**Kick-off: bench screwdriving arm**

Small assembly shops buy our screw feeders from the catalogue, then hold the screwdriver by hand all day. The kick goes into the wrist, and screws go in crooked. We'll offer a bench-mounted positioning arm with its own hose-fed pneumatic screwdriver, guided by the operator. Plan for 200 a year.

**Screwdriving**
- ISO 4762 M4 screws, 8 to 12 mm long, with 7 mm heads; about 1,000 a day in a dry workshop.
- Torque adjustable from 0.5 to 5.3 N m at 650 rpm. The tool shuts off at the set torque and reports it.
- Bit stroke 80 mm at 300 mm/s.

**Working space**
- Screws anywhere from 220 to 320 mm from the stand's vertical axis, over a 180 degree sweep.
- Work surfaces from 130 mm below the mounting face (many benches have a raised rear ledge) to 120 mm above it.
- The tool stays upright and stays where it is left. Raising or lowering it takes no more than 10 N.
- At full torque the hand feels no more than 30 N sideways.

**Fitting in**
- Benches have a steel plate, 8 mm thick, with M5 threads on a 54 mm square. The free patch is 90 mm square.
- Nothing may hang from the ceiling. A shelf runs 900 mm above the mounting face.
- One person carries the stand: 12 kg at most, screwdriver included.
- The feeder stands apart. It supplies motor air at 6.3 bar (8 mm hose, G1/8 at the tool), stroke air at 2 to 6.3 bar (6 mm hose), 24 V DC, and screws through a hose 9.5 mm outside and 7.5 mm inside.

**Money**
- Works cost of 2,400 euros without the feeder, and no more than 15,000 euros of tooling for the whole product.

Shops change bits themselves, so that must not need a return to us. Processes and suppliers are open.

# The design

**Keeping the kick out of the wrist**

1. **Load cases.** The screw's 5.3 N m acts about a vertical axis. A stand that swings freely can only turn it into a side force at the tool. To stay under 30 N, that force needs a lever of 5.3 / 30 = 177 mm. The other loads are the tool's weight, about 25 N, and a 30 N push on its grip.

2. **A telescopic arm on a column.** A two-link folding arm covers the same area with cheap hinges. Its lever is the distance from the bit to the line of the first link, which shrinks to nothing as the arm straightens. A sliding arm keeps nearly its whole reach as lever, so it wins. With the knuckle straight, the tool runs from 196 to 360 mm from the column. The carriage travels 316 mm and takes the jaw tips from 163 mm below the mounting face to 153 mm above it.

3. **Column, 25 mm.** At full reach the tool (25 N at 0.36 m) and arm (about 11 N at 0.12 m) load it with 10.3 N m. Over 407 mm above the foot's upper bearing this tilts it by 10,300 × 407 / (206,000 × 19,175) = 0.0011 rad, or 0.4 mm of droop at the tool. A 16 mm column would droop six times as much.

4. **The whole column turns.** If only the carriage turned, the ropes would wind round the column, and ball bushings are made to slide. So the column turns in the foot, in a 6003 and a 6804 bearing 42 mm apart. Weight and a 30 N push on the grip, 0.32 m above the upper bearing, make about 20 N m, or 480 N on the lower bearing and 510 N on the upper. The round bushings have no key: their loaded balls and the ropes take the column round. That avoids a splined column but stays open: their grip has to be worked out against the drag of the column's bearings. If the carriage lags, the column must be splined.

5. **Two rods, 12 mm, 25 mm apart.** A single round rod would let the tool roll. Tool and holder, about 30 N at 295 mm from the slide block, bend the pair at 8,850 / (2 × 170) = 26 MPa. The rods pass behind the column, so the arm slides past it. Rubber washers soften both ends of travel.

6. **A knuckle that locks.** It sets the tool's angle but mustn't turn under torque. An M6 screw from below draws the fork's ears onto the link. At 10 N m it pulls about 8.3 kN, and the two thrust washers alone hold 2 × 0.1 × 8,300 × 0.0065 = 11 N m.

**Making 4.9 kg weigh nothing**

7. **Spring balancers on the column.** A counterweight of 4.9 kg, in exchange for 2.3 kg of hanger and balancers, would take the stand from about 10 kg to 12.6 kg. A ceiling rail is ruled out. Two balancers hang from a bar on the column's top and turn with it, so their ropes stay plumb.

8. **A conical drum.** Each spring is 16 × 0.6 mm strip, 3.6 m long, with 103 N mm per turn. Wound 10.4 turns, it pulls 10.4 × 103 / 44.5 = 24 N. The lift takes 1.1 turns, so a plain drum would change the two pulls by about 5 N together, half the allowance. The groove's radius gains 4.4 mm in a turn, a tenth, as the spring does.

9. **Aluminium for what hangs.** Carriage and slide block in steel would add 1.6 kg, which would need stronger springs.

**Delivering, driving and stopping one screw**

10. **Motor and gears.** A four-vane motor turns at about 16,750 rpm. One planetary stage of 13, 20 and 53 teeth gives 5.08 to 1, and 3,300 rpm is far too fast. Two give 25.8 to 1 and 650 rpm. Stall is estimated at 0.29 N m × 25.8 × 0.83 = 6.2 N m, above the 5.3 N m needed.

11. **Clutch.** Six balls climb 45 degree flanks at 7.7 mm radius. Without friction, 2.7 N m for M4 needs 2.7 / 0.0077 = 350 N from the spring, and 5.3 N m needs 690 N. When the balls ride up, a trip pin lets a rod through the motor drop, and the inlet valve shuts. Housing threads that the reaction would loosen are left-handed.

12. **Stroke.** A 24 mm piston gives 90 N at 2 bar. Less about 48 N for its return spring, 42 N is left at full stroke. A 1 mm orifice limits the speed. The feeder's 6.3 bar would give 285 N, so a sealed regulator on the arm's rear plate passes no more than 2 bar. It lets the piston's air flow back when the line is vented.

13. **A feed tube that swings in line.** In a fixed side branch, an 8 mm screw with a 7 mm head has room to tumble. Here the tube stands over the channel, drops its screw in, and is pushed aside by the bit. The channel is 7.5 mm wide. Two sprung jaws with a 4.4 mm throat hold the screw until its head, driven by the bit, pushes them apart.

**Hoses, leads and bought parts**

14. A duct on the arm takes the 8 and 6 mm air hoses and two sensor leads. The thicker screw hose runs free behind the column. A pressure switch reports shut-off, and an inductive sensor sees the start paddle.

15. Bearings, ball bushings, fittings, the regulator, sensors, seals, wire rope and screws are bought.

**Making 200 a year on 15,000 euros of tooling**

- Foot and balancer housings: sand-cast A356. Die-casting tools would use up the tooling money. Draft is 1.2 degrees.
- Drum: investment-cast, because its spiral groove then needs no machining.
- Balancer cover: turned from glass-filled nylon rod, which avoids a mould for 400 a year.
- Carriage, block, plates, fork and link: milled 6061, with bores reamed or bored from common faces.
- Column and rods: hardened ground shafting.
- Tool housing: turned steel. Gears are hobbed or broached; teeth, cam and ball flange are hardened.
- Flat covers and clips: laser-cut.

**Assembly and service**

1. Fit column and bearings to the foot, and bolt it down with two M5 × 16 on a diagonal.
2. Press in the bushings, join block and carriage, slide them on, and add the stop collar.
3. Pass the rods through; add buffers, end plates, knuckle, duct and regulator.
4. Fit hanger, bar and balancers; join ropes to carriage.
5. Build motor, clutch and piston as cartridges, and close them into the tool.
6. Clamp the tool, lay hoses and leads, snap on the lid, and wind the springs.

To change a bit, swing the feed arm out, take off nut and nose, and turn the bayonet. A circlip keeps the return spring in.

**Check against the brief**

- Reach 220 to 320 mm: met, 196 to 360 mm.
- Work from −130 to +120 mm: met, −163 to +153 mm.
- Sweep of 180 degrees: the bearings have no stop; hose drag, and whether the carriage follows the column, are to be tested.
- Side force of 30 N: met. The worst case at 220 mm, with the knuckle square across, is 5.3 / 0.198 = 27 N. With the arm fully in and the knuckle folded back, outside the working area, it reaches 42 N.
- Lifting force of 10 N, staying put and staying upright: to be tested. Spring friction is estimated at 5 N for the pair.
- Torque, shut-off, 650 rpm and 300 mm/s: to be tested. Stroke: met, 80 mm.
- Screw feeding and 1,000 screws a day: to be tested. The planets run on their pins without bushes, in the second stage at 5.3 / (3 × 0.00495) / (3 × 7) = 17 MPa; their wear has to be worked out before release.
- Free patch: met, 75 mm square. Shelf: met, about 805 mm to the top of the hose loop.
- Mounting threads: met, bolts on the 54 mm square reach 6 mm into the 8 mm plate. Supplies: met, with G1/8, 8, 6 and 9.5 mm hose connections and 24 V sensors. The regulator brings stroke air down to 2 bar.
- 12 kg: estimated at 10 kg, to be weighed.
- Works cost and tooling: not costed; quotes must be held against the 2,400 and 15,000 euros before release.
- Bit changes in the shop: met.

The main weak spot is the push on the screw. The balanced arm offers nothing against the bit's push, so the hand must bear down with 42 to 65 N at 2 bar. At 1,000 screws a day this is unresolved: we must ask the shops whether their operators can do it. If not, the carriage needs a brake that grips the column during the stroke, which isn't in the model yet. At 6.3 bar the bit's push would be 237 to 260 N, and idle strokes would be hard on the piston's bearing. Since a setting at the feeder can be turned up, the regulator on the arm is sealed at 2 bar. It adds to the works cost, and the 300 mm/s and the piston's return have to be tested with it in place.

design.py (build123d, millimetres) builds the pieces and their assembly, and ends with product, the parts list, where each made piece names the folder of its shop programs. Its other words: bodies: what moves as one, the first standing still; joins: how the copies of a body hold; joints: a tree, each at 0 in the pose drawn; flexible: thin and springy; stops: copies that meet at the end of a range; loops: pins that close a linkage; couples: gears, screws, belts and cables; followers: pushed along until they touch; springs: their two ends; cables: drawn only; order: each copy with the way it comes from, and how far; show: about six seconds of the product at work; stands: false if it is held, hung or bolted down; mounted: what a wall, door or bench holds; planet: wheels on a carrier; bends: pressed aside as the other moves; yearly: how many are made in a year; spec: the ratings, loads, sizes and flows of such a product; drives: what moves each axis; tools: tool points with their payload. Part 1 of 4:

FILE: design.py
"""Bench torque reaction arm with two spring balancers and a hose-fed pneumatic screwdriver."""

from math import acos, atan, cos, degrees, hypot, pi, radians, sin, tan

from build123d import *


# A turned piece is listed from its lower end upward, outside and bore, in rows of
# (diameter, length), ((diameter, diameter), length) for a cone, or (diameter, length, pitch) for a thread.
# A negative pitch is left-handed: the kick of each screw tightens those threads of the housing.


def length(rows):
    return round(sum(row[1] for row in rows), 3)


def between(rows, lower, upper):
    """The bore of a piece that is drilled from its ends and solid in the middle."""
    return [*lower, (0, length(rows) - length(lower) - length(upper)), *upper]


# ---- Shop standards
EDGE = 0.3  # lead-in on the ends of turned pieces
PITCH = {2: 0.4, 2.5: 0.45, 3: 0.5, 4: 0.7, 5: 0.8, 6: 1.0}  # ISO 261 coarse
CLEAR = {2: 2.4, 2.5: 2.9, 3: 3.4, 4: 4.3, 5: 5.5, 6: 6.6}  # ISO 273
CAP_HEAD = {2: (3.8, 1.5), 2.5: (4.5, 2), 3: (5.5, 2.5), 4: (7, 3), 5: (8.5, 4), 6: (10, 5)}  # ISO 4762: head, key
COUNTERBORE = {2.5: 5, 3: 6, 4: 7.5}
G18_D, G18_PITCH, G18_CORE = 9.73, 0.907, 8.8  # ISO 228 G1/8
SLIT = 1.2
TIGHT = 0.012  # of a seat on its bearing or bushing: ISO 286 N7
OVER = 0.006  # of a journal in its bearing: ISO 286 k5
CLIP_GROOVE, CLIP_T = (37, 1.6), 1.5  # DIN 472 35

# ---- Foot and column
BENCH_Z = 6  # the foot bolts reach this far into the bench
COLUMN_D, COLUMN_Z = 25, 2.5
FOOT_W, FOOT_T, FOOT_CORNER, FOOT_H, FOOT_BOSS_D, FOOT_FILLET, DRAFT = 75, 10, 6, 60, 46, 4, 1.2
FOOT_BOLTS, FOOT_TURN = 54, -6
# The column turns in the foot: a 6003 bearing locates it and takes its weight, a 6804 above that steadies it
FOOT_BORE = [(35 - TIGHT, 4), CLIP_GROOVE, (35 - TIGHT, 10), (32.5, 32.9), ((32.5, 32 - TIGHT), 0.5), (32 - TIGHT, 7), (25.5, 4)]
COLUMN = [(17, 2), (16.2, 1.1), (17, 10), (19.5, 32.4), ((19.5, 20 + OVER), 1), (20 + OVER, 7.5), (COLUMN_D, 647.5)]  # groove for DIN 471 17
COLUMN_BORE = between(COLUMN, [], [(5, 3), (6, 15, 1)])

# ---- Stop collar and its lever
COLLAR_Z, COLLAR_H, COLLAR_D, COLLAR_LUG_W, COLLAR_LUG_Y, COLLAR_SCREW_Y = 548, 14, 36, 32, -29, -21
LEVER_HUB_D, LEVER_HUB_L, LEVER_L, LEVER_LEAN, LEVER_STUD = 11, 20, 26, 19, 28

# ---- Carriage and slide block; the carriage's origin lies on the column at the height of the arm, the block's at its own middle
ARM_Z, ARM_Y = 443, 40
CARRIAGE_W, CARRIAGE_FRONT, CARRIAGE_BACK, CARRIAGE_UP, CARRIAGE_DOWN = 42, -25, 26, 82, -84
COLUMN_BUSH = (COLUMN_D, 35, 40)
CARRIAGE_LAND = 2  # outside each circlip
BLOCK_L, BLOCK_T, BLOCK_H = 125, 30, 50
BLOCK_SCREW_X, BLOCK_SPARE_X, CARRIAGE_SPARE_Z, SPARE_D = 16.5, (40.5, 56.5), 70.5, 3.3
ROD_D, ROD_PITCH = 12, 25
ROD_BUSH = (ROD_D, 19, 28)
BUSH_PLAY, COLUMN_BUSH_SEAT, ROD_BUSH_SEAT = 0.04, COLUMN_BUSH[1] - 2 * TIGHT, ROD_BUSH[1] - TIGHT

PLATE_H, CROSS_SCREW_Z, CROSS_SCREW_IN = 54, 22, 6
FRONT_PLATE_X, FRONT_PLATE_T, REAR_PLATE_X, REAR_PLATE_T = -176, 18, 139, 16  # the faces toward +x
TONGUE_L, ADAPTER_T, SMALL_HOLE_D, SMALL_HOLE_Z = 13, 8, 3, 5
ADAPTER_X = FRONT_PLATE_X - FRONT_PLATE_T - TONGUE_L
ROD = [(ROD_D, REAR_PLATE_X - ADAPTER_X - 1)]
BUFFER_D, BUFFER_BORE, BUFFER_T = 20, 11.8, 4
DUCT_L, DUCT_W, DUCT_H, DUCT_WALL, LID_H, LID_WALL, BARB, LID_PINCH = 358, 26, 22, 1.5, 4.5, 1.2, 0.5, 0.3
DUCT_SCREW_Y, FRONT_DUCT_SCREW, REAR_DUCT_SCREW = 7, 15, 12.5
GROMMET_T, GROMMET_GRIP, GROMMET_IN = 5, 0.4, 19
MOTOR_HOSE, STROKE_HOSE, SWITCH_LEAD, SENSOR_LEAD = (8, 2.6, 6.6), (6, -5.5, 5.6), (4, -8.4, 10.8), (4, 8.4, 10.8)  # diameter, y and z in the grommets
REGULATOR_W, REGULATOR_T, REGULATOR_Z, REGULATOR_PORTS, REGULATOR_SOCKET = 16, 15, (-34, 10), (-28, -16), 10  # heights from the middle of the rear plate

# ---- Knuckle and tool clamp
KNUCKLE_Z, KNUCKLE_TURN, KNUCKLE_SWING, KNUCKLE_BORE = 447, -25, 101.5, 10
KNUCKLE_PIN, KNUCKLE_RECESS, KNUCKLE_SINK = [(9.95, 38), (15, 3)], 15.5, 13.7
KNUCKLE_PIN_BORE, KNUCKLE_DEPTH = between(KNUCKLE_PIN, [(6, 14, 1), (5, 3)], []), length(KNUCKLE_PIN) + 0.6
KNUCKLE_FLAT = (4.5, 24)  # it slides past the link's set screw, which only keeps the pin from turning
FORK_W, FORK_H, FORK_GAP, FORK_NOSE, FORK_THROAT, FORK_BACK, FORK_CORNER = 26, 46, 29, 11.5, 15.5, 26.5, 3
KNUCKLE_X = ADAPTER_X - TONGUE_L - FORK_BACK
LINK_L, LINK_W, LINK_H, LINK_TAPER = 55, 25, 26.95, (25, 33)
CLAMP_H, CLAMP_D, CLAMP_W, CLAMP_GAP, LINK_EAR, CAP_EAR, CLAMP_FILLET = 18, 41, 55, 1, 10, 8, 3.2
CLAMP_SCREWS = [(y, z) for y in (-23.5, 23.5) for z in (-4.5, 4.5)]
TOOL_X, TOOL_Y, TIP_Z = KNUCKLE_X - LINK_L * cos(radians(KNUCKLE_TURN)), ARM_Y - LINK_L * sin(radians(KNUCKLE_TURN)), 136

# ---- Hanger on the column top
HANGER, HANGER_BORE = [(30, 50)], [(COLUMN_D, 15), (CLEAR[6], 4), (18.5, 31)]
HANGER_Z = BENCH_Z + COLUMN_Z + length(COLUMN) - HANGER_BORE[0][1]
HANGER_SET_Y = 12.1

BALANCER_X, BALANCER_Z, ROPE_Y, ROPE_R, ROPE_D = 32, 672, (-40, 90), 44.5, 2
ROPE_X = BALANCER_X - ROPE_R
BALANCER_TILT = (0, -1)  # about the lug screw
CASE_D, CASE_HALF, CASE_BORE, CASE_FLOOR, CASE_CORNER, CASE_SEAT_D, CASE_SEAT_H = 123, 21, 115.5, -17.5, 5, 118.5, 3
CASE_BOSS_D, CASE_BOSS_H, SHAFT_D, SHAFT_HOLE = 14.5, 1, 12, 12.1
SPOUT_D, SPOUT_END, SPOUT_THREAD, SPOUT_DEPTH = 22, -62.5, (12, 16, 1), 37
LUG_HOLE, SAFETY_HOLE, SAFETY_D, LUG_R, LUG_T, WEB_T = (-BALANCER_X, 62), (-43, 55), 8, 8, 8, 4
BAR_Z = BALANCER_Z + LUG_HOLE[1]
BAR = [(12, ROPE_Y[1] - ROPE_Y[0] - LUG_T)]
BAR_BORE = between(BAR, [(5, 13, 0.8), (4.2, 2.5)], [(4.2, 2.5), (5, 13, 0.8)])
COVER_Z, COVER_SCREW_Z, COVER_SCREW_TURNS = 11, 14.2, (5, 125, 245)
COVER = [(CASE_BORE - 0.2, 7), (CASE_SEAT_D - 0.2, CASE_SEAT_H), (36, 2), ((36, 32), 2)]
COVER_BORE = [(104, 7), (12.2, 7)]
FACE_PLATE_D, FACE_PLATE_BORE, FACE_PLATE_T = 113, 37, 0.5
GUIDE, GUIDE_BORE = [(21, 1.5), (10.6, 1.5), (SPOUT_THREAD[0], 12, SPOUT_THREAD[2])], [((8, 5), 1.5), (5, 13.5)]
# Spring and drum both gain a tenth in each turn, so a rope pulls 24 N at every height of the arm.
DRUM_Z, DRUM_L, DRUM_SLOPE = CASE_FLOOR + CASE_BOSS_H, 28, 0.55
GROOVE_TURNS, GROOVE_LEAD, GROOVE_ROOT, GROOVE_DEPTH, GROOVE_ANGLE = 2, 8, 1.6, 3.5, 40
DRUM_ROOT_R = ROPE_R - ROPE_D / 2 - DRUM_SLOPE * DRUM_Z  # of the groove, at the large end
DRUM_RIM = 1.5
DRUM_ENDS = tuple(2 * (DRUM_ROOT_R + GROOVE_DEPTH - DRUM_SLOPE * z) for z in (DRUM_RIM, DRUM_L))
DRUM = [(DRUM_ENDS[0], DRUM_RIM), (DRUM_ENDS, DRUM_L - DRUM_RIM)]
DRUM_BORE = [(21 - TIGHT, 10), (19, 1), (70, 17)]
DRUM_POCKET, DRUM_NOTCH_W, DRUM_NOTCH_R = (29, 88, 8), 9.2, 39.2
ROPE_TURNS, SLUG_TURN, SLUG_HOLE = 1.5, 30, (3, 14)  # the rope leaves the groove, and its slug sits, so far from the groove's start
SPRING_COVER_D, SPRING_COVER_BORE, SPRING_COVER_T, SPRING_SCREW_R, SPRING_SCREW_TURNS = 81, 19, 0.8, 37.7, (60, 180, 300)
SPRING_SCREW_HOLE = (1.7, 7)  # pilot for a 2.2 tapping screw
STRIP_T, STRIP_W, SPIRAL_R, SPIRAL_STEP, SPIRAL_TURNS, HOOK_R, SPIRAL_LEG, SPIRAL_TAIL = 0.6, 16, 12, 0.4, 26, 3, 8, 1.5
SPIRAL_RADII = [SPIRAL_R + k * SPIRAL_STEP for k in range(2 * SPIRAL_TURNS)]
SPIRAL_Z, DRUM_TOP = DRUM_Z + length(DRUM_BORE[:2]) + 0.5, DRUM_Z + DRUM_L
ANCHOR_PIN = (5, 22)
ANCHOR = (SPIRAL_RADII[-1] + HOOK_R, HOOK_R - STRIP_T / 2 - ANCHOR_PIN[0] / 2)
ARBOR_Z, ARBOR_FLATS, ARBOR_SLOT_W, ARBOR_SAW_D = -29, (10, 7), 0.8, 32
ARBOR = [(SHAFT_D, 22.5), (14.5, 1.3), (18, 23), (SHAFT_D, 20.2), (11.5, 1.1), (SHAFT_D, 1.9)]  # groove for DIN 471 12
HUB_Z, HUB_PIN_Z, HUB_PIN = 25.2, 30.5, (3, 20)
HUB, HUB_BORE = [(23, 11.3)], [(SHAFT_D + 0.05, 11.3)]
HUB_WASHER_D, HUB_WASHER_BORE, HUB_WASHER_T = 28, 12.3, 1.5
WRAP_WIRE, WRAP_R, WRAP_PITCH, WRAP_TURNS, WRAP_Z, WRAP_TURN = 2, 12.45, 2.4, 3, 28.2, 5
WRAP_PEG, WRAP_KNEE, WRAP_TAIL, WRAP_LEVER, WRAP_LOOP, WRAP_RETURN = 6, 3, 2.5, 51, 190, 14

# ---- Rope ends
STUD_Z, STUD_D, STUD_FLATS, EYE_T, EYE_D, EYE_NECK, SLEEVE = 370, 12, (10, 6), 3, 14, 17, (7.5, 18)
STUD_TIP = [(5, 5, 0.8), (3.8, 1.5)]
FRONT_STUD = [*STUD_TIP, (STUD_D, CARRIAGE_FRONT - ROPE_Y[0] - EYE_T / 2)]
REAR_STUD = [*STUD_TIP, (STUD_D, ROPE_Y[1] - CARRIAGE_BACK - EYE_T / 2)]
STUD_SOCKET = [(4.2, 2.5), (5, 7.5, 0.8)]
BALL_STOP_D, BALL_STOP_Z, ROPE_CLAMP, ROPE_CLAMP_Z = 25, 479, (18, 8, 13), 459

# ---- Screwdriver: heights are taken from the tip of its jaws
NOSE_TURN, TRIGGER_TURN, STROKE_PORT_TURN, SWITCH_TURN, CONTROL_PORT_TURN, WINDOW_TURN, SPANNER_TURN = -15, -75, -51, -63, -52, -130, -96

# Nose, jaws and feed arm, tooled for ISO 4762 M4 screws 8 to 12 long
CHANNEL_D, FUNNEL_D, BIT_GUIDE_D, NOSE_Z = 7.5, 10, 6.2, 9.5
NOSE = [(16, 39.5), ((16, 22), 3), (22, 20), ((22, 29), 7.5), (29, 3.5), (31.6, 4), (24.95, 3.5)]
NOSE_BORE = [(CHANNEL_D, 17.3), ((CHANNEL_D, FUNNEL_D), 3.2), (FUNNEL_D, 3), (BIT_GUIDE_D, 57.5)]  # the funnel is wider than the window
NOSE_VENT_D, NOSE_VENT_X = 2.5, -8.7  # lets out the air under the piston
WINDOW_W, WINDOW_CORNER, WINDOW_FLOOR, WINDOW_Z, TROUGH_FLOOR, TROUGH_Z = 9.8, 2.2, 4.9, (30, 62), -6.6, (13, 77)
REST_Z, REST_H, REST_W, REST_T, REST_SEAT, REST_SLOPE = 23, 14, 9.7, 6.7, 3.4, 11
JAW = [((7, 12), 6), ((12, 16), 1.5), (16, 11.5), ((16, 17), 0.5), (17, 1.4), (16.2, 3.2), (17, 1.4), (16, 3.5)]
JAW_BORE = [(4.4, 3.3), ((4.4, 8), 3.1), (8, 20.1), ((8, 9.5), 2.5)]
JAW_RAMP_TURNS = (45, 135)  # from here to the split, throat and cone run on as flat ramps that the screw's head pushes apart
JAW_HEAD, JAW_FILLET, JAW_W, JAW_SLOT_W, JAW_SLOT_TOP, JAW_GAP, JAW_PIVOT, JAW_PIN = 9, 0.5, 4, 4.1, 29.7, 0.1, (5.9, 26.5), (2, 8)
BAND_Z, BAND_R, BAND_T, BAND_W, BAND_ARC = 21, 8.1, 0.5, 3, 215
PIVOT_HOLE, JAW_HOLE = 2.05, 2.1  # run on 2 mm dowel pins; the jaw is hardened after reaming
FEED_PIVOT, FEED_SWING, FEED_SLOPE, FEED_PIN = (-23, 98.2), 7.1, 40, (2, 12)
FEED_OPEN = 18  # swung so much further by hand, the arm lets nut and nose pass for a change of bit
FEED_TUBE_D, FEED_TUBE_WALL, FEED_FOOT_Z, FEED_KNEE_Z, FEED_BEND_R, FEED_TUBE_L = 9.5, 0.8, 34.3, 44, 24, 42
HOSE_D, COUPLING_AT = 9.5, 30
COUPLING = [((17, 19), 1), (19, 22), (16.03, 6)]
COUPLING_BORE = [(FEED_TUBE_D + 0.1, FEED_TUBE_L - COUPLING_AT), (7.7, 5), (14, 12)]
FERRULE, FERRULE_HOLE, FERRULE_HOLE_Z, FERRULE_TURN = [(13.95, 11.9), (12, 5.1)], (1.5, 2.5), 15.4, -140
FERRULE_BORE = [(HOSE_D + 0.1, length(FERRULE))]  # glued onto the hose, which keeps its whole bore for the screw's head
BRACKET_D, BRACKET_T, BRACKET_BORE, BRACKET_W, BRACKET_EYE_R, BRACKET_KNEE = 22, 6, 16, 6, 2.8, 14.6
BRACKET_TAIL = ((-1.4, 7.6), (-4.6, 7.6))  # its corners, from the pivot
HOSE_CLIP_T, HOSE_CLIP_D, HOSE_CLIP_BORE, HOSE_CLIP_TAB, HOSE_SCREW_X = 2, 20, FERRULE[1][0] + 0.3, 5.4, 10.5
FEED_SPRING, FEED_SPRING_UP, FEED_SPRING_SEAT = (4.6, 0.9, 9.1), 4.4, (5, 5.4)  # outside, wire, fitted length

# Body with nut, hand guard and grip
NUT_Z = 80
NUT, NUT_BORE = [((32, 38), 3.5), (38, 11.1), ((38, 35.6), 1.2)], [(29.2, 3), (33.3, 4), (33, 8.8, 1)]
BODY_Z, BODY_D, GRIP_SEAT_D, CYLINDER_D, STROKE_PORT_Z = 87, 34, 33, 24, 326
BODY = [(GRIP_SEAT_D, 9, 1), (31.4, 2), (GRIP_SEAT_D, 129), (BODY_D, 106), (30.2, 2.5), (32, 5.5, -1)]
BODY_BORE = [(25, 4), (26.2, 1.3), (25, 2.7), ((25, CYLINDER_D), 2), (CYLINDER_D, 244)]  # groove for DIN 472 25, lead-in for the piston's seal
GUARD_Z, GUARD_H, GUARD_D, GUARD_BORE, GUARD_FORK, GUARD_LOBE, GUARD_LOBE_TURN = 96, 9, 42, 33.1, (26.5, 13), (27, 16), 52
GUARD_SLOT_W, GUARD_SLOT_X, GUARD_EAR_R = BRACKET_W + 0.2, -19, 3
GRIP_Z, GRIP_D, GRIP_L = GUARD_Z + GUARD_H, 36, 122

# Start paddle; x points away from the tool's axis
TRIGGER_Z, TRIGGER_W, TRIGGER_H, TRIGGER_STEP, TRIGGER_CORNER = 249, 18, 52.5, 41, 4.5
TRIGGER_BACK, TRIGGER_FLOOR, TRIGGER_FACE, TRIGGER_TOP, SENSOR_CORNER, SENSOR_BLEND = 15, 18.5, 27.5, 32, 2, 1.5
PADDLE_W, PADDLE_L, PADDLE_T, PADDLE_X, PADDLE_Z, PADDLE_CORNER, PADDLE_PLAY = 12, 36, 9, 22.5, 3.5, 2, 0.6
PADDLE_PIN_X, PADDLE_PIN_Z, PADDLE_PIN, PADDLE_STOP_D = 25.5, (7, 33), (2, 18), 4.8
PADDLE_STOP_X = PADDLE_PIN_X + (PADDLE_STOP_D - PADDLE_PIN[0]) / 2
TRIGGER_SCREW_Z, TRIGGER_THREAD, PADDLE_POCKET, PADDLE_SPRING = (12, 27), 3.2, (6, 3), (5.5, 0.6, 7)  # 4 N at the paddle's top
PADDLE_LIP = (3, 3)  # thick and high: it stands beside the sensor's face at rest, and comes under it when pressed
SENSOR_X, SENSOR_L, SENSOR_GAP, SENSOR_NUT = 25.5, 17, 0.7, (7, 2)

# Head, sleeve and clutch tube
HEAD_Z = BODY_Z + length(BODY[:4])
HEAD = [(37, 28.5), ((37, 32), 1.5)]
HEAD_BORE = [(32.6, 2.5), (32, 5, -1), (32.3, 2.5), (10.2, 1.3), (12.5, 2), (10.2, 1.4), (16, 1.3), (19, 5), (24.2, 0.8), (26.3, 1.7), (26, 6.5, -1)]
HEAD_HOLES, HEAD_HOLE_Z, HEAD_SET_Z, SPANNER_HOLE = 6, 14, 25.5, (3.5, 2)
BEARING_SHIM, BEARING_SHIM_Z = (17, 24, 1), HEAD_Z + length(HEAD_BORE[:8])  # clamped by the sleeve, it holds the cam's bearing down against the stroke air
SLEEVE_Z = BEARING_SHIM_Z + BEARING_SHIM[2]
CLUTCH_SLEEVE = [(24.6, 1.5), (26, 7, -1), (24.6, 2), ((27, 30), 1.5), (30, 28.5)]
CLUTCH_SLEEVE_BORE = [(21, 29), (18, 4), (22.3, 2.5), (22, 5, -1)]  # the clutch tube seats on its step
SLEEVE_HOLES, SLEEVE_HOLE_Z = 8, 26.5
LOCK_RING_Z = SLEEVE_Z + length(CLUTCH_SLEEVE)
LOCK_RING, LOCK_RING_BORE = [(29, 3), ((29, 27), 1)], [(22, 4, -1)]
HOOK_NOTCH = (4, 2)  # for a DIN 1810 hook spanner
TUBE_D, TUBE_BORE, CLUTCH_TUBE_Z = 23, 19, SLEEVE_Z + length(CLUTCH_SLEEVE_BORE[:2])
CLUTCH_TUBE = [(22, 11.5, -1), (20.6, 1.5), (TUBE_D, 45)]
CLUTCH_TUBE_BORE = [(18, 44.9), (TUBE_BORE, 4.6), (20, 8.5, -1)]
TUBE_FLATS, TUBE_FLATS_Z = 21, (38.5, 44.5)  # for a spanner, on clutch tube and ring gear under the switch's clamp
ADJUST_WINDOW, ADJUST_WINDOW_Z = (11.5, 4.4), 24.7

# Two planetary stages, 25.8 to 1
MODULE, SUN_TEETH, PLANET_TEETH, RING_TEETH, SHIFT, BACKLASH, PRESSURE_ANGLE = 0.3, 13, 20, 53, 0.3, 0.02, 20
STAGE_RATIO = 1 + RING_TEETH / SUN_TEETH
SUN_D, PLANET_D = MODULE * (SUN_TEETH + 2 + 2 * SHIFT), MODULE * (PLANET_TEETH + 2 - 2 * SHIFT)
PLANET_R, PLANET_TURNS, PLANET_PIN = MODULE * (SUN_TEETH + PLANET_TEETH) / 2, (0, 120, 240), (3, 12)
PIN_OVER = 0.008  # ISO 286 m6; the gear spacers also shut the planet pins in
FACE_W, SUN_NECK, CARRIER_DISC, END_PLAY, ROD_HOLE, HEX_AF, HEX_PLAY = 7, (3.3, 5), (14.6, 4.8), 0.2, 2.2, 6, 0.06
RING_GEAR_Z = CLUTCH_TUBE_Z + length(CLUTCH_TUBE) - 8
RING_GEAR = [(20, 6.5, -1), (18.6, 1.5), (TUBE_D, 5.8), (18.6, 1.5), (20, 6.7, 1), (18.6, 14)]
RING_GEAR_BORE = [(17, 7), (15.4, 29)]
PLANET, PLANET_BORE = [(PLANET_D, FACE_W)], [(PLANET_PIN[0] + 0.04, FACE_W)]  # case-hardened and ground, it runs greased on its pin
GEAR_SPACER, GEAR_SPACER_BORE = [(15.2, SUN_NECK[1] - END_PLAY)], [(7.5, SUN_NECK[1] - END_PLAY)]
SUN_CARRIER = [(SUN_D, FACE_W), SUN_NECK, CARRIER_DISC]
SUN_CARRIER_BORE = [(ROD_HOLE, length(SUN_CARRIER))]
OUTPUT_CARRIER = [(7, 7), (10 + OVER, 5), (12.5, 1.3), (CARRIER_DISC[0], 5.5)]
OUTPUT_CARRIER_BORE = [(ROD_HOLE, length(OUTPUT_CARRIER))]

# Vane motor
RETAINER = (9, 18.8, 0.5)  # bore, outside, thick: it shuts the front bearing into its plate
MOTOR_Z = RING_GEAR_Z + length(RING_GEAR) + RETAINER[2]
END_PLATE, END_PLATE_BORE = [(TUBE_BORE - 0.02, 7)], [(11, 5), (8.5, 0.5), (6.6, 1.5)]  # H7 seat: the bearing is tight on the rotor only
STATOR, STATOR_BORE, ECCENTRIC = [(END_PLATE[0][0], 40)], 15, 0.95
STATOR_Z = MOTOR_Z + length(END_PLATE)
ROTOR_D, ROTOR_JOURNAL, ROTOR_PLAY = 13, 5 + OVER, 0.05
ROTOR = [(SUN_D, FACE_W), SUN_NECK, (ROTOR_JOURNAL, RETAINER[2] + length(END_PLATE) + ROTOR_PLAY), (ROTOR_D, length(STATOR) - 2 * ROTOR_PLAY), (ROTOR_JOURNAL, length(END_PLATE) + ROTOR_PLAY)]
ROTOR_BORE = [(ROD_HOLE, 24.25), ((ROD_HOLE, 3.6), 0.25), (3.6, 42)]
ROTOR_Z = MOTOR_Z - RETAINER[2] - length(ROTOR[:2])
ROTOR_SPACER = (5.05, 6.5, length(END_PLATE_BORE[1:]) + ROTOR_PLAY)  # each bearing is pressed on up to one: they set the rotor's end play
SUN_CARRIER_Z = ROTOR_Z - END_PLAY - length(SUN_CARRIER)
OUTPUT_CARRIER_Z = SUN_CARRIER_Z - END_PLAY - length(OUTPUT_CARRIER)
VANE_T, VANE_H, VANE_L, VANE_SLOT_W, VANE_SLOT_R, VANE_TURNS = 1.14, 3.9, length(STATOR) - 0.1, 1.2, 2.55, (0, 90, 180, 270)
VANE_RELIEF = (2, 8)  # the corners of its back let the air in under it
KIDNEY_R, KIDNEY_W, KIDNEY_DEPTH, KIDNEY_ARC = 4.4, 1, 0.8, (-150, 130)  # this groove takes inlet air under the vanes, and lifts them from rest
PORT_R, PORT_D, INLET_TURN, EXHAUST_TURNS, SCALLOP_DEPTH = 7.4, 2.5, -60, (70, 100, 130), 6
MOTOR_PIN_R, MOTOR_PIN, MOTOR_PIN_DEPTH = 8, (1.5, 14), 4
MOTOR_TUBE_Z = RING_GEAR_Z + length(RING_GEAR[:3]) + END_PLAY
MOTOR_TUBE, MOTOR_TUBE_BORE = [(TUBE_D, 84.5)], [(20, 10, 1), (TUBE_BORE, 65), (20, 9.5, 1)]
MOTOR_HEAD_Z = STATOR_Z + length(STATOR) + length(END_PLATE)
MOTOR_HEAD = [(20, 6.5, 1), (18.6, 1.5), (TUBE_D, 10), ((TUBE_D, 25), 4), (25, 30), ((25, 23), 1)]
MOTOR_HEAD_BORE = [(8, 1), (4, 16), (5.5, 12), (8, 9.9), (8.4, 0.9), (8, 1.7), (G18_CORE, 3), (G18_D, 8.5, G18_PITCH)]  # groove for DIN 472 8
MOTOR_HEAD_FLATS = (22, 16, 22)  # across, from, to
CONTROL_PORT_Z, PORT_FACE_D, PORT_SINK, PORT_THREAD, INLET_DEPTH, EXHAUST_DEPTH = 13, 8.4, 1, 5, 3, 29
SILENCER_Z, SILENCER_D, SILENCER_T, SILENCER_SEAT, PLENUM_D, PLENUM_FLOOR = 32, 16, 1.5, 8.1, 14.5, 5.2

# Shut-off clutch and inlet valve
# A shoulder screw holds the cam on the spindle against the spring, so the greased clutch is one cartridge and puts no thrust on its bearings.
CAM_SHAFT = [((9, 9.98), 1.5), (9.98, 13.4), (9.5, 1.1), (10 + OVER, 5), (12.5, 5.5), (20, 5)]  # groove for snap ring SW 10
CAM_SHAFT_BORE = [(6.2, 22), (4.1, 3.5), (7, 6)]
CLUTCH_SCREW = [(6, 3), (4, 4), (3, 4, 0.5)]
CAM_FACE_Z, SOCKET_DEPTH, DRIVE_PIN, DRIVE_PIN_Z = HEAD_Z + length(CAM_SHAFT), 9, (2, 8), 4.5
CLUTCH_BALL_D, CLUTCH_BALL_R, CLUTCH_LIFT, CLUTCH_BALL_TURNS = 3, 7.7, 1, range(0, 360, 60)
CLUTCH_BALL_Z = CAM_FACE_Z - CLUTCH_LIFT + CLUTCH_BALL_D / 2
BALL_POCKET_ANGLE, BALL_POCKET_ARC = 90, 36  # V tracks whose conical ends meet in crests: no land is left for a ball to stay on
BALL_POCKET_DEPTH = CLUTCH_LIFT + CLUTCH_BALL_D / 2 * (1 / sin(radians(BALL_POCKET_ANGLE / 2)) - 1)
CLUTCH_SPINDLE, SPINDLE_FLATS = [(6.95, 5.6), (20.4, 1.6), (11.95, 9), (10.95, 26.8), (9.5, 2), (11, 19, 1), (9.5, 9.5)], 9.6
CLUTCH_SPINDLE_BORE = [(3, 5, 0.5), (2.5, 2), (ROD_HOLE, 15), ((ROD_HOLE, HEX_AF), 0.7), (HEX_AF, 50.8)]
CLUTCH_SCREW_Z = HEAD_Z + CAM_SHAFT_BORE[0][1] - CLUTCH_SCREW[0][1]
CLUTCH_SPINDLE_Z = CLUTCH_SCREW_Z + length(CLUTCH_SCREW[:2])
RACE_R, RACE_DEPTH = 2, 0.15
PRESSURE_RING_Z = CLUTCH_BALL_Z + CLUTCH_BALL_D / 2 - RACE_DEPTH
PRESSURE_RING, PRESSURE_RING_BORE, CLUTCH_SHIM = [(19, 10)], [(12, 4.5), ((12, 14.4), 1.2), (14.4, 4.3)], (11, 17, 1)
CLUTCH_SPRING_Z, CLUTCH_SPRING = PRESSURE_RING_Z + length(PRESSURE_RING) + CLUTCH_SHIM[2], (17.4, 3, 32.2)  # set to 2.7 N m for M4
CLUTCH_SETTINGS = (28.3, 35.4)  # the spring's length at 5.3 and at 0.5 N m, where the setting key meets the ends of its window
# A cross-tip key, put through the window into the detent ring's notch, turns the nut by its slots like a chuck key; two balls click into them.
DETENT_RING_Z, DETENT_RING, DETENT_BORE, KEY_NOTCH = CLUTCH_SPRING_Z + CLUTCH_SPRING[2], [(17.4, 4)], 11.3, (4, 2.5)
DETENT_BALL_D, DETENT_R, DETENT_HOLE = 2.5, 6.8, (2.55, 2.2)
CLUTCH_NUT_Z, CLUTCH_NUT, CLUTCH_NUT_BORE, NUT_SLOTS, NUT_SLOT = DETENT_RING_Z + length(DETENT_RING) + 0.05, [(17.4, 5)], [(11, 5, 1)], 16, (1.5, 1.5)
TRIP_Z, TRIP_HOLE_D, TRIP_FLOOR, TRIP_SPRING = PRESSURE_RING_Z + 6.1, 4, -4.8, (3.6, 0.25, 2.8)
TRIP_PIN = [(3.94, 1.5), (1.2, 2.8), (3.94, 3.3), ((3.94, 1), 1.47)]
VALVE_SEAT_Z, VALVE_LIFT, VALVE_BLADE = MOTOR_HEAD_Z + length(MOTOR_HEAD_BORE[:3]), 1.5, (2, 6.5)
VALVE = [(3.4, 6), (7.2, 8.5)]
VALVE_BORE = between(VALVE, [(2.05, 6)], [])
VALVE_Z, VALVE_SPRING = VALVE_SEAT_Z + VALVE_LIFT - VALVE[0][1], (5.1, 0.4, 13.5)
PUSH_ROD_D, PUSH_ROD_IN, PUSH_ROD_Z = 2, 5, TRIP_Z + 2.5  # soldered in at the depth that leaves 0.5 over the trip pin
PUSH_ROD_L = round(VALVE_Z + PUSH_ROD_IN - PUSH_ROD_Z, 2)

# Bit stroke
STROKE, ADVANCE = 80, 40
PISTON = [(23.94, 5), (20.7, 2.6), (23.94, 12.4), (22, 23)]
PISTON_BORE = [(12.2, 3), (14.5, 2), (12.2, 6), (16, 1), (19, 5), (19.6, 1.1), (19, 24.9)]  # groove for snap ring SB 19
PISTON_Z = HEAD_Z + length(HEAD_BORE[:3]) - length(PISTON) - ADVANCE
PISTON_VENT_D, PISTON_VENT_Z = 4, 26
RETURN_SEAT, RETURN_SEAT_BORE, SEAT_CLIP_T = [(24.9, 2.8), (13.8, 4)], [(11, 6.8)], 1.2  # on a circlip, it keeps the spring in when the nose is off
RETURN_SEAT_Z = BODY_Z + BODY_BORE[0][1] + SEAT_CLIP_T
RETURN_SPRING_Z = RETURN_SEAT_Z + RETURN_SEAT[0][1]
RETURN_SPRING = (22, 1.7, PISTON_Z - RETURN_SPRING_Z)
STOP_TUBE_D, STOP_TUBE_WALL, STOP_TUBE_L = 16, 1, RETURN_SPRING[2] + ADVANCE - STROKE
QUILL = [(12, 98.8), ((12, 11.2), 1.2), (10, 5), (9.5, 1.1), (10, 2.9)]  # lead-in for its seal, groove for snap ring SW 10
QUILL_BORE = [(10, 10, 1), (9, 86.45), ((9, HEX_AF), 0.55), (HEX_AF, 12)]
QUILL_SEAT_Z = PISTON_Z + length(PISTON_BORE[:4])
QUILL_Z = QUILL_SEAT_Z - length(QUILL[:2])
DRIVE_SHAFT_L = 114
BIT_HOLDER = [(12, 32), (8.6, 1.5), (10, 6.5, 1)]
BIT_HOLDER_BORE = between(BIT_HOLDER, [(6.1, 25)], [])
BIT_HOLDER_Z = QUILL_Z - BIT_HOLDER[0][1]
BAYONET_Z, BAYONET_W, BAYONET_SEAT, BAYONET_PIN = 9, 2.7, 0.8, (2.5, 10)  # pushed in and given a quarter turn, the bit springs back into the seat
BIT, BIT_AF, BIT_RUN_OUT, BIT_IN = [(3.5, 5), ((3.5, 6), 8), (6, 130)], 3, 1, 18
BIT_Z = BIT_HOLDER_Z + BIT_IN - length(BIT)
BIT_SPRING = (5.5, 0.6, BIT_HOLDER_BORE[0][1] - BIT_IN)

# Pressure switch and its clamp; x points toward the switch
SADDLE_Z, SADDLE_H, SADDLE_W, SADDLE_CORNER, SADDLE_SCREW_Y = 444, 36, 55, 6, 21
SADDLE_HUMP, SADDLE_HUMP_W, SADDLE_ROUND, SADDLE_FILLET, FRONT_SADDLE_EAR, REAR_SADDLE_EAR = 16, 26, 5, 4.2, 6, 10
SWITCH, SWITCH_SCREW_Y, SWITCH_SCREW_SEAT, SWITCH_HOSE_X, SWITCH_PLUG_X = (22, 14, 34), 3.5, 16.5, 10, 15
PLUG_L, PLUG_NUT, MARKER = 30, (7.6, 9, 6.5), (7.5, 24)

# ---- Features that many pieces share
X, Y, Z = Vector(1, 0, 0), Vector(0, 1, 0), Vector(0, 0, 1)
UP = (Align.CENTER, Align.CENTER, Align.MIN)
DOWN = (Align.CENTER, Align.CENTER, Align.MAX)


def polar(radius, turn, z=0):
    return Vector(radius * cos(radians(turn)), radius * sin(radians(turn)), z)


def facing(place, way):
    """A place whose z points the given way."""
    return Location(Plane(Vector(place), z_dir=way))


def corners(rows, edge=0):
    """The (diameter, z) corners of a list of rows. Both ends are broken by edge, which is negative in a bore."""
    points, z = [], 0
    for size, long, *_ in rows:
        first, last = size if isinstance(size, tuple) else (size, size)
        points += [(first, round(z, 4)), (last, round(z + long, 4))]
        z += long
    (d0, z0), (d1, z1) = points[0], points[-1]
    if edge and d0 > 3 and d0 == points[1][0]:
        points[:1] = [(d0 - 2 * edge, z0), (d0, z0 + abs(edge))]
    if edge and d1 > 3 and d1 == points[-2][0]:
        points[-1:] = [(d1, z1 - abs(edge)), (d1 - 2 * edge, z1)]
    return list(dict.fromkeys(points))


def half_section(outside, bore=None, edge=EDGE):
    outline = corners(outside, edge) + corners(bore or [(0, length(outside))], -edge)[::-1]
    with BuildSketch(Plane.XZ) as sketch:
        Polygon(*[(d / 2, z) for d, z in outline], align=None)
    return sketch.sketch


def oblong(plane, u, v, corner=0):
    """A rectangle from u[0] to u[1] and v[0] to v[1] on a plane."""
    with BuildSketch(plane) as sketch:
        with Locations((sum(u) / 2, sum(v) / 2)):
            Rectangle(abs(u[1] - u[0]), abs(v[1] - v[0]))
        if corner:
            fillet(sketch.vertices(), corner)
    return sketch.sketch


def across(width):
    return -width / 2, width / 2


def hexagon(flats, z=0):
    with BuildSketch(Plane.XY.offset(z)) as sketch:
        RegularPolygon(flats / 2, 6, major_radius=False)
    return sketch.sketch


def drill(places, way, diameter, depth):
    with Locations(*[facing(place, way) for place in places]):
        Cylinder(diameter / 2, depth, align=UP, mode=Mode.SUBTRACT)


def tap(places, way, size, depth, past=3):
    """Blind tapped holes, drilled some pitches past their thread."""
    drill(places, way, size, depth)
    drill(places, way, size - PITCH[size], depth + past * PITCH[size])


def flats(over, z0, z1, reach=20, turn=0):
    for side in (-1, 1):
        extrude(oblong(Plane.XY.offset(z0).rotated((0, 0, turn)), across(reach), (side * over / 2, side * reach)), z1 - z0, mode=Mode.SUBTRACT)


def tooth_points(teeth, shift, root_r, tip_r, thinning, phase=0):
    """For each involute tooth its two flanks, as three points each, anticlockwise."""
    alpha = radians(PRESSURE_ANGLE)
    base_r = MODULE * teeth / 2 * cos(alpha)

    def half_angle(r):
        roll = acos(min(base_r / r, 1))
        return degrees((pi / 2 + 2 * shift * tan(alpha) - thinning / MODULE) / teeth + tan(alpha) - alpha - tan(roll) + roll)

    radii = (root_r, (max(root_r, base_r) + tip_r) / 2, tip_r)
    middles = [(k + phase) * 360 / teeth for k in range(teeth)]
    return [[polar(r, middle + side * half_angle(r)) for r in radii[::-side]] for middle in middles for side in (-1, 1)]


def toothed(flanks):
    arcs = [Edge.make_three_point_arc(*flank) for flank in flanks]
    lands = [Edge.make_line(flank[-1], following[0]) for flank, following in zip(flanks, flanks[1:] + flanks[:1])]
    return Face(Wire([edge for pair in zip(arcs, lands) for edge in pair]))


def tooth_gaps(teeth, shift):
    """What the hob takes from a blank."""
    pitch_r = MODULE * (teeth / 2 + shift)
    with BuildSketch() as sketch:
        Circle(pitch_r + 3 * MODULE)
        add(toothed(tooth_points(teeth, shift, pitch_r - 1.25 * MODULE, pitch_r + 1.05 * MODULE, BACKLASH)), mode=Mode.SUBTRACT)
    return sketch.sketch


def ring_flanks():
    return tooth_points(RING_TEETH, -SHIFT, RING_GEAR_BORE[1][0] / 2 - 0.02, MODULE * (RING_TEETH / 2 - SHIFT + 1.25), -BACKLASH, 0.5)


# ---- Stand
FOOT_HOLES = [(x, y, FOOT_T) for x in across(FOOT_BOLTS) for y in across(FOOT_BOLTS)]


def foot_casting(stock=0):
    with BuildPart() as casting:
        extrude(oblong(Plane.XY.offset(-stock), across(FOOT_W), across(FOOT_W), FOOT_CORNER), FOOT_T + stock, taper=DRAFT)
        rise = FOOT_H - FOOT_T + stock
        with Locations((0, 0, FOOT_T)):
            Cone(FOOT_BOSS_D / 2, FOOT_BOSS_D / 2 - rise * tan(radians(DRAFT)), rise, align=UP)
        deck = casting.faces().filter_by(Plane.XY).sort_by(Axis.Z)[1]
        fillet(deck.inner_wires()[0].edges(), FOOT_FILLET)
        fillet(casting.faces().filter_by(Plane.XY).sort_by(Axis.Z)[1].outer_wire().edges(), 1)
    return casting.part


def make_foot():
    with BuildPart() as foot:
        add(foot_casting())
        revolve(half_section(FOOT_BORE, edge=-EDGE), mode=Mode.SUBTRACT)
        drill(FOOT_HOLES, -Z, CLEAR[5], FOOT_T)
    return foot.part


def make_column():
    with BuildPart() as column:
        revolve(half_section(COLUMN, COLUMN_BORE))
    return column.part


def collar_outline():
    with BuildSketch() as sketch:
        Circle(COLLAR_D / 2)
        add(oblong(Plane.XY, across(COLLAR_LUG_W), (COLLAR_LUG_Y, 0)))
        fillet(sketch.vertices().group_by(Axis.Y)[1], 6)
        fillet(sketch.vertices().group_by(Axis.Y)[0], 1)
    return sketch.sketch


def make_collar():
    with BuildPart() as collar:
        extrude(collar_outline(), COLLAR_H)
        drill([(0, 0, 0)], Z, COLUMN_D, COLLAR_H)
        drill([(0, COLLAR_SCREW_Y, COLLAR_H / 2)], X, CLEAR[5], COLLAR_LUG_W / 2)
        drill([(0, COLLAR_SCREW_Y, COLLAR_H / 2)], -X, 5, COLLAR_LUG_W / 2)
        extrude(oblong(Plane.XY, across(SLIT), (COLLAR_LUG_Y, 0)), COLLAR_H, mode=Mode.SUBTRACT)
    return collar.part


def make_carriage():
    height = CARRIAGE_UP - CARRIAGE_DOWN
    with BuildPart() as carriage:
        extrude(oblong(Plane.XY.offset(CARRIAGE_DOWN), across(CARRIAGE_W), (CARRIAGE_FRONT, CARRIAGE_BACK)), height)
        extrude(oblong(Plane.YZ, (ARM_Y - BLOCK_T / 2, CARRIAGE_BACK), across(BLOCK_H + 0.1)), CARRIAGE_W, both=True, mode=Mode.SUBTRACT)
        drill([(0, 0, CARRIAGE_DOWN)], Z, COLUMN_BUSH_SEAT, height)
        drill([(0, 0, CARRIAGE_DOWN + CARRIAGE_LAND)], Z, *CLIP_GROOVE)
        drill([(0, 0, CARRIAGE_UP - CARRIAGE_LAND)], -Z, *CLIP_GROOVE)
        tap([(x, ARM_Y - BLOCK_T / 2, 0) for x in (-BLOCK_SCREW_X, BLOCK_SCREW_X)], -Y, 4, 10.2)
        tap([(x, CARRIAGE_FRONT, z) for x, z in ((-BLOCK_SCREW_X, 0), (BLOCK_SCREW_X, 0), (-BLOCK_SCREW_X, CARRIAGE_SPARE_Z))], Y, 4, 8)
        tap([(ROPE_X, CARRIAGE_FRONT, STUD_Z - ARM_Z)], Y, 5, 7.8)
        tap([(ROPE_X, CARRIAGE_BACK, STUD_Z - ARM_Z)], -Y, 5, 7.8)
    return carriage.part


def make_slide_block():
    screws = [(x, BLOCK_T / 2, 0) for x in (-BLOCK_SCREW_X, BLOCK_SCREW_X)]
    with BuildPart() as block:
        Box(BLOCK_L, BLOCK_T, BLOCK_H)
        drill([(-BLOCK_L / 2, 0, z) for z in across(ROD_PITCH)], X, ROD_BUSH_SEAT, BLOCK_L)
        drill(screws, -Y, CLEAR[4], BLOCK_T)
        drill(screws, -Y, COUNTERBORE[4], 4)
        drill([(x, BLOCK_T / 2, 0) for x in BLOCK_SPARE_X], -Y, SPARE_D, BLOCK_T)
    return block.part


def rod_clamps(long, duct_screw):
    """Rod bores, slits, cross screws and the duct's screw hole of an end plate that ends at x = 0."""
    drill([(0, 0, z) for z in across(ROD_PITCH)], -X, ROD_D, long)
    for side in (-1, 1):
        z = side * CROSS_SCREW_Z
        drill([(-CROSS_SCREW_IN, 0, z)], -Y, 4, BLOCK_T / 2)
        drill([(-CROSS_SCREW_IN, 0, z)], Y, CLEAR[4], BLOCK_T / 2)
        drill([(-CROSS_SCREW_IN, BLOCK_T / 2, z)], -Y, COUNTERBORE[4], 4)
        extrude(oblong(Plane.YZ, across(SLIT), (side * ROD_PITCH / 2, side * PLATE_H / 2)), -long, mode=Mode.SUBTRACT)
    tap([(-duct_screw, DUCT_SCREW_Y, PLATE_H / 2)], -Z, 3, 7.5)


def make_front_plate():
    long, cheek = FRONT_PLATE_T + TONGUE_L, -BLOCK_T / 2 + ADAPTER_T
    screws = [(TONGUE_L / 2 - long, 0, z) for z in (-CROSS_SCREW_Z, CROSS_SCREW_Z)]
    with BuildPart() as plate:
        Box(long, BLOCK_T, PLATE_H, align=(Align.MAX, Align.CENTER, Align.CENTER))
        extrude(oblong(Plane.XY, (-long, -FRONT_PLATE_T), (-BLOCK_T / 2, cheek)), PLATE_H, both=True, mode=Mode.SUBTRACT)
        drill(screws, -Y, CLEAR[4], BLOCK_T / 2)
        drill(screws, Y, 4, BLOCK_T / 2)
        rod_clamps(long, FRONT_DUCT_SCREW)
    return plate.part


def make_rear_plate():
    with BuildPart() as plate:
        Box(REAR_PLATE_T, BLOCK_T, PLATE_H, align=(Align.MAX, Align.CENTER, Align.CENTER))
        tap([(-CROSS_SCREW_IN, -BLOCK_T / 2, z) for z in (-SMALL_HOLE_Z, SMALL_HOLE_Z)], Y, 3, 6)
        rod_clamps(REAR_PLATE_T, REAR_DUCT_SCREW)
    return plate.part


def make_rod():
    with BuildPart() as rod:
        revolve(half_section(ROD))
    return rod.part


def make_buffer():
    with BuildPart() as buffer:
        Cylinder(BUFFER_D / 2, BUFFER_T, align=UP)
        Hole(BUFFER_BORE / 2)
    return buffer.part


ADAPTER_SCREWS = [(x, 0, z) for x in across(TONGUE_L) for z in (-CROSS_SCREW_Z, CROSS_SCREW_Z)]


def make_adapter():
    with BuildPart() as adapter:
        Box(2 * TONGUE_L, ADAPTER_T, PLATE_H, align=(Align.CENTER, Align.MIN, Align.CENTER))
        drill(ADAPTER_SCREWS, Y, CLEAR[4], ADAPTER_T)
        drill(ADAPTER_SCREWS, Y, COUNTERBORE[4], 4)
        drill([(0, 0, -SMALL_HOLE_Z)], Y, SMALL_HOLE_D, ADAPTER_T)
    return adapter.part


def mirrored(half):
    return half + [(-u, v) for u, v in half[::-1]]


def duct_section():
    """A channel whose walls step in under the lid and end in a bead."""
    side, neck, step, top = DUCT_W / 2, DUCT_W / 2 - LID_WALL - BARB, DUCT_H - LID_H - 0.3, DUCT_H - LID_WALL
    return mirrored([(side, 0), (side, step), (neck, step), (neck, top - 1.6), (neck + BARB, top - 1.6), (neck + BARB, top - 1), (neck, top),
                     (neck - LID_WALL, top), (neck - LID_WALL, step - 1), (side - DUCT_WALL, step - 2), (side - DUCT_WALL, DUCT_WALL)][::-1])


def lid_section():
    """As it is before it goes on: its legs pinch the duct's beads."""
    side, inner, rim, top = DUCT_W / 2, DUCT_W / 2 - LID_WALL - LID_PINCH, DUCT_H - LID_H, DUCT_H - LID_WALL
    return mirrored([(inner, top), (inner, top - 1.6), (inner - BARB, top - 1.6), (inner - BARB, top - 2.2), (inner, rim), (side, rim),
                     (side, DUCT_H - 0.5), (side - 0.5, DUCT_H)])


DUCT_SCREW_X = (FRONT_PLATE_X - FRONT_DUCT_SCREW - REAR_PLATE_X, -REAR_DUCT_SCREW)


def make_duct():
    with BuildPart() as duct:
        with BuildSketch(Plane.YZ):
            Polygon(*duct_section(), align=None)
        extrude(amount=DUCT_L, dir=-X)
        drill([(x, DUCT_SCREW_Y, 0) for x in DUCT_SCREW_X], Z, CLEAR[3], DUCT_WALL)
    return duct.part


def make_duct_lid():
    with BuildPart() as lid:
        with BuildSketch(Plane.YZ):
            Polygon(*lid_section(), align=None)
        extrude(amount=DUCT_L, dir=-X)
    return lid.part


def make_grommet():
    """It grips the hoses and leads at each end of the duct."""
    with BuildPart() as grommet:
        with BuildSketch():
            Polygon(*mirrored(duct_section()[:4]), align=None)
        extrude(amount=GROMMET_T)
        for size, y, z in (MOTOR_HOSE, STROKE_HOSE, SWITCH_LEAD, SENSOR_LEAD):
            drill([(y, z, 0)], Z, size - GROMMET_GRIP, GROMMET_T)
    return grommet.part


FORK_END, FORK_DROP = FORK_BACK + TONGUE_L, FORK_H / 2 - PLATE_H


def fork_outline():
    with BuildSketch() as sketch:
        add(oblong(Plane.XY, (-FORK_NOSE, FORK_END), across(FORK_W)))
        fillet(sketch.vertices().group_by(Axis.X)[0], FORK_CORNER)
    return sketch.sketch


def make_fork():
    cheek = ADAPTER_T - BLOCK_T / 2
    with BuildPart() as fork:
        extrude(Plane.XY.offset(FORK_DROP) * fork_outline(), PLATE_H)
        extrude(oblong(Plane.XZ, (-FORK_NOSE, FORK_BACK), (FORK_DROP, -FORK_H / 2)), FORK_W, both=True, mode=Mode.SUBTRACT)
        extrude(oblong(Plane.XZ, (-FORK_NOSE, FORK_THROAT), across(FORK_GAP)), FORK_W, both=True, mode=Mode.SUBTRACT)
        extrude(oblong(Plane.XY, (FORK_BACK, FORK_END), (-FORK_W, cheek)), PLATE_H, both=True, mode=Mode.SUBTRACT)
        drill([(0, 0, FORK_H / 2)], -Z, KNUCKLE_BORE, KNUCKLE_DEPTH)
        drill([(0, 0, FORK_H / 2)], -Z, KNUCKLE_RECESS, KNUCKLE_PIN[1][1])
        with Locations(facing((0, 0, -FORK_H / 2), -Z)):
            CounterSinkHole(CLEAR[6] / 2, KNUCKLE_SINK / 2, FORK_H / 2, 90)
        tap([(FORK_BACK + TONGUE_L / 2, cheek, ARM_Z - KNUCKLE_Z + z) for z in (-CROSS_SCREW_Z, CROSS_SCREW_Z)], Y, 4, 9.5)
    return fork.part

def knuckle_flat():
    return oblong(Plane.YZ.offset(KNUCKLE_FLAT[0]), across(LINK_W), (-KNUCKLE_BORE, KNUCKLE_FLAT[1]))


def make_knuckle_pin():
    with BuildPart() as pin:
        revolve(half_section(KNUCKLE_PIN, KNUCKLE_PIN_BORE))
        extrude(knuckle_flat(), KNUCKLE_BORE, mode=Mode.SUBTRACT)
    return pin.part


def link_outline():
    with BuildSketch() as sketch:
        Circle(CLAMP_D / 2)
        add(oblong(Plane.XY, (0, LINK_EAR), across(CLAMP_W)))
        with Locations((LINK_L / 2, 0)):
            SlotCenterToCenter(LINK_L, LINK_W)
        add(oblong(Plane.XY, (-CLAMP_D, CLAMP_GAP / 2), across(2 * CLAMP_W)), mode=Mode.SUBTRACT)
        fillet([v for v in sketch.vertices() if abs(hypot(v.X, v.Y) - CLAMP_D / 2) < 0.01], CLAMP_FILLET)
        Circle(BODY_D / 2, mode=Mode.SUBTRACT)
    return sketch.sketch


def make_link():
    with BuildPart() as link:
        extrude(link_outline(), LINK_H / 2, both=True)
        with BuildSketch(Plane.XZ):
            Polygon((0, CLAMP_H / 2), (LINK_TAPER[0], CLAMP_H / 2), (LINK_TAPER[1], LINK_H / 2), (0, LINK_H / 2), align=None)
            mirror(about=Plane.XZ)
        extrude(amount=CLAMP_W, dir=Y, both=True, mode=Mode.SUBTRACT)
        drill([(LINK_L, 0, LINK_H / 2)], -Z, KNUCKLE_BORE, LINK_H)
        drill([(LINK_L, 0, 0)], X, 6, LINK_W)
        drill([(0, y, z) for y, z in CLAMP_SCREWS], X, 4, LINK_EAR)
    return link.part


def cap_outline():
    with BuildSketch() as sketch:
        Circle(CLAMP_D / 2)
        add(oblong(Plane.XY, (-CAP_EAR, 0), across(CLAMP_W)))
        add(oblong(Plane.XY, (-CLAMP_GAP / 2, CLAMP_D), across(2 * CLAMP_W)), mode=Mode.SUBTRACT)
        fillet([v for v in sketch.vertices() if abs(hypot(v.X, v.Y) - CLAMP_D / 2) < 0.01], 2.2)
        Circle(BODY_D / 2, mode=Mode.SUBTRACT)
    return sketch.sketch


def make_clamp_cap():
    with BuildPart() as cap:
        extrude(cap_outline(), CLAMP_H / 2, both=True)
        drill([(0, y, z) for y, z in CLAMP_SCREWS], -X, CLEAR[4], CAP_EAR)
    return cap.part


def make_hanger():
    with BuildPart() as hanger:
        revolve(half_section(HANGER, HANGER_BORE))
        drill([(0, -HANGER[0][0] / 2, BAR_Z - HANGER_Z)], Y, SHAFT_HOLE, HANGER[0][0])
        drill([(0, HANGER_SET_Y, BAR_Z - HANGER_Z)], Z, 3, length(HANGER))
    return hanger.part


def make_hanger_bar():
    with BuildPart() as bar:
        revolve(half_section(BAR, BAR_BORE))
    return bar.part


def rope_stud(rows):
    with BuildPart() as stud:
        revolve(half_section(rows, between(rows, [], STUD_SOCKET)))
        flats(STUD_FLATS[0], length(rows) - STUD_FLATS[1], length(rows))
    return stud.part


def make_front_stud():
    return rope_stud(FRONT_STUD)


def make_rear_stud():
    return rope_stud(REAR_STUD)


# ---- Balancer
def lug_outline(spread, shrink):
    """The hanging lug: round over both holes, with flanks that lean out by spread and run into the housing."""
    first, second = Vector(LUG_HOLE), Vector(SAFETY_HOLE)
    out = (first - second).normalized().rotate(Axis.Z, 90) * (LUG_R - shrink)
    right, left = out.rotate(Axis.Z, spread - 90), out.rotate(Axis.Z, 90 - spread)
    drop = 12 / cos(radians(spread)) ** 2.5
    with BuildSketch() as sketch:
        with BuildLine():
            RadiusArc(first + right, first + out, -out.length)
            Line(first + out, second + out)
            RadiusArc(second + out, second + left, -out.length)
            Polyline(second + left, second + left + left.normalized().rotate(Axis.Z, 90) * drop, (0, 0),
                     first + right + right.normalized().rotate(Axis.Z, -90) * drop, first + right)
        make_face()
    return sketch.sketch


def housing_casting(stock=0):
    """The outside of the housing, drafted both ways from the plane of the rope."""
    slope = tan(radians(DRAFT))
    with BuildPart() as casting:
        with BuildSketch(Plane.XZ) as section:
            Polygon((0, -CASE_HALF), (CASE_D / 2 - slope * CASE_HALF, -CASE_HALF), (CASE_D / 2, 0),
                    (CASE_D / 2 - slope * (CASE_HALF + stock), CASE_HALF + stock), (0, CASE_HALF + stock), align=None)
            fillet(section.vertices().group_by(Axis.Y)[0].sort_by(Axis.X)[-1], CASE_CORNER)
        revolve()
        for spread, thick in ((5, LUG_T), (45, WEB_T)):
            for z in across(thick):
                loft([lug_outline(spread, 0), Plane.XY.offset(z) * lug_outline(spread, 0.2)], ruled=True)
        with Locations(facing((-ROPE_R, SPOUT_END - stock, 0), Y) * Rot(0, 0, 45)):
            Cylinder(SPOUT_D / 2, stock - SPOUT_END, align=UP)
    return casting.part


def make_balancer_housing():
    room = [(CASE_BORE, CASE_HALF - CASE_SEAT_H - CASE_FLOOR), (CASE_SEAT_D, CASE_SEAT_H)]
    with BuildPart() as housing:
        add(housing_casting())
        revolve(Pos(0, 0, CASE_FLOOR) * half_section(room, edge=0), mode=Mode.SUBTRACT)
        with Locations((0, 0, CASE_FLOOR)):
            Cylinder(CASE_BOSS_D / 2, CASE_BOSS_H, align=UP)
        drill([(0, 0, -CASE_HALF)], Z, SHAFT_HOLE, CASE_HALF)
        drill([(*LUG_HOLE, -LUG_T / 2)], Z, CLEAR[5], LUG_T)
        drill([(*SAFETY_HOLE, -LUG_T / 2)], Z, SAFETY_D, LUG_T)
        drill([(-ROPE_R, SPOUT_END, 0)], Y, SPOUT_THREAD[0] - SPOUT_THREAD[2], SPOUT_DEPTH)
        drill([(-ROPE_R, SPOUT_END, 0)], Y, *SPOUT_THREAD[:2])
        for turn in COVER_SCREW_TURNS:
            with Locations(facing(polar(CASE_D / 2, turn, COVER_SCREW_Z), polar(1, turn))):
                CounterSinkHole(CLEAR[3] / 2, 3.7, 6, 90)
    return housing.part


WRAP_PEG_AT = Vector(WRAP_TAIL + WRAP_KNEE, WRAP_R).rotate(Axis.Z, WRAP_TURN)
WRAP_PEG_IN = COVER_Z + length(COVER) - (WRAP_Z - WRAP_KNEE - WRAP_PEG)


def make_balancer_cover():
    with BuildPart() as cover:
        revolve(half_section(COVER, COVER_BORE))
        drill([WRAP_PEG_AT + Z * length(COVER)], -Z, WRAP_WIRE + 0.1, WRAP_PEG_IN)
        for turn in COVER_SCREW_TURNS:
            drill([polar(CASE_BORE / 2, turn, COVER_SCREW_Z - COVER_Z)], polar(-1, turn), 3, 7)
    return cover.part


def make_face_plate():
    with BuildPart() as plate:
        Cylinder(FACE_PLATE_D / 2, FACE_PLATE_T, align=UP)
        Hole(FACE_PLATE_BORE / 2)
    return plate.part


def make_rope_guide():
    with BuildPart() as guide:
        revolve(half_section(GUIDE, GUIDE_BORE))
    return guide.part


def in_parts(curve, count):
    return [curve.edge().trim(k / count, (k + 1) / count) for k in range(count)]


def drum_notch():
    """Room for the spiral spring's hook round its anchor pin."""
    return oblong(Plane.XY.offset(DRUM_L), (DRUM_NOTCH_R - 12, DRUM_NOTCH_R), across(DRUM_NOTCH_W), HOOK_R)


GROOVE_Z = -DRUM_Z - ROPE_TURNS * GROOVE_LEAD
SLUG_AT = polar(DRUM_ENDS[0] / 2, SLUG_TURN, GROOVE_Z + GROOVE_LEAD * SLUG_TURN / 360)


def drum_casting():
    root, rise = DRUM_ROOT_R - DRUM_SLOPE * GROOVE_Z, GROOVE_DEPTH + 2
    mouth = GROOVE_ROOT / 2 + rise * tan(radians(GROOVE_ANGLE / 2))
    helix = Helix(GROOVE_LEAD * hypot(1, DRUM_SLOPE), GROOVE_TURNS * GROOVE_LEAD, root, (0, 0, GROOVE_Z), cone_angle=-degrees(atan(DRUM_SLOPE)))
    with BuildPart() as casting:
        revolve(Rot(0, 0, 90) * half_section(DRUM))
        with BuildSketch(Plane.XZ):
            with Locations((root, GROOVE_Z)):
                Polygon((0, -GROOVE_ROOT / 2), (rise, -mouth), (rise, mouth), (0, GROOVE_ROOT / 2), align=None)
        sweep(path=Wire(in_parts(helix, 2 * GROOVE_TURNS + 1)), is_frenet=True, mode=Mode.SUBTRACT)
    return casting.part


def drum_hollows(beyond=0):
    """The spring's chamber with its notch, and the lightening pocket behind it."""
    wide, deep = DRUM_BORE[-1]
    with BuildPart() as chamber:
        with Locations((0, 0, DRUM_L - deep)):
            Cylinder(wide / 2, deep + beyond, align=UP, rotation=(0, 0, 90))
        fillet(chamber.edges().sort_by(Axis.Z)[0], 1)
        extrude(Pos(0, 0, beyond) * drum_notch(), 0.3 - deep - beyond)
    with BuildPart() as pocket:
        with BuildSketch(Plane.XZ) as section:
            add(oblong(Plane.XY, (DRUM_POCKET[0] / 2, DRUM_POCKET[1] / 2), (-beyond, DRUM_POCKET[2])))
            fillet(section.vertices().group_by(Axis.Y)[-1], 2)
        revolve()
    return [chamber.part, pocket.part]
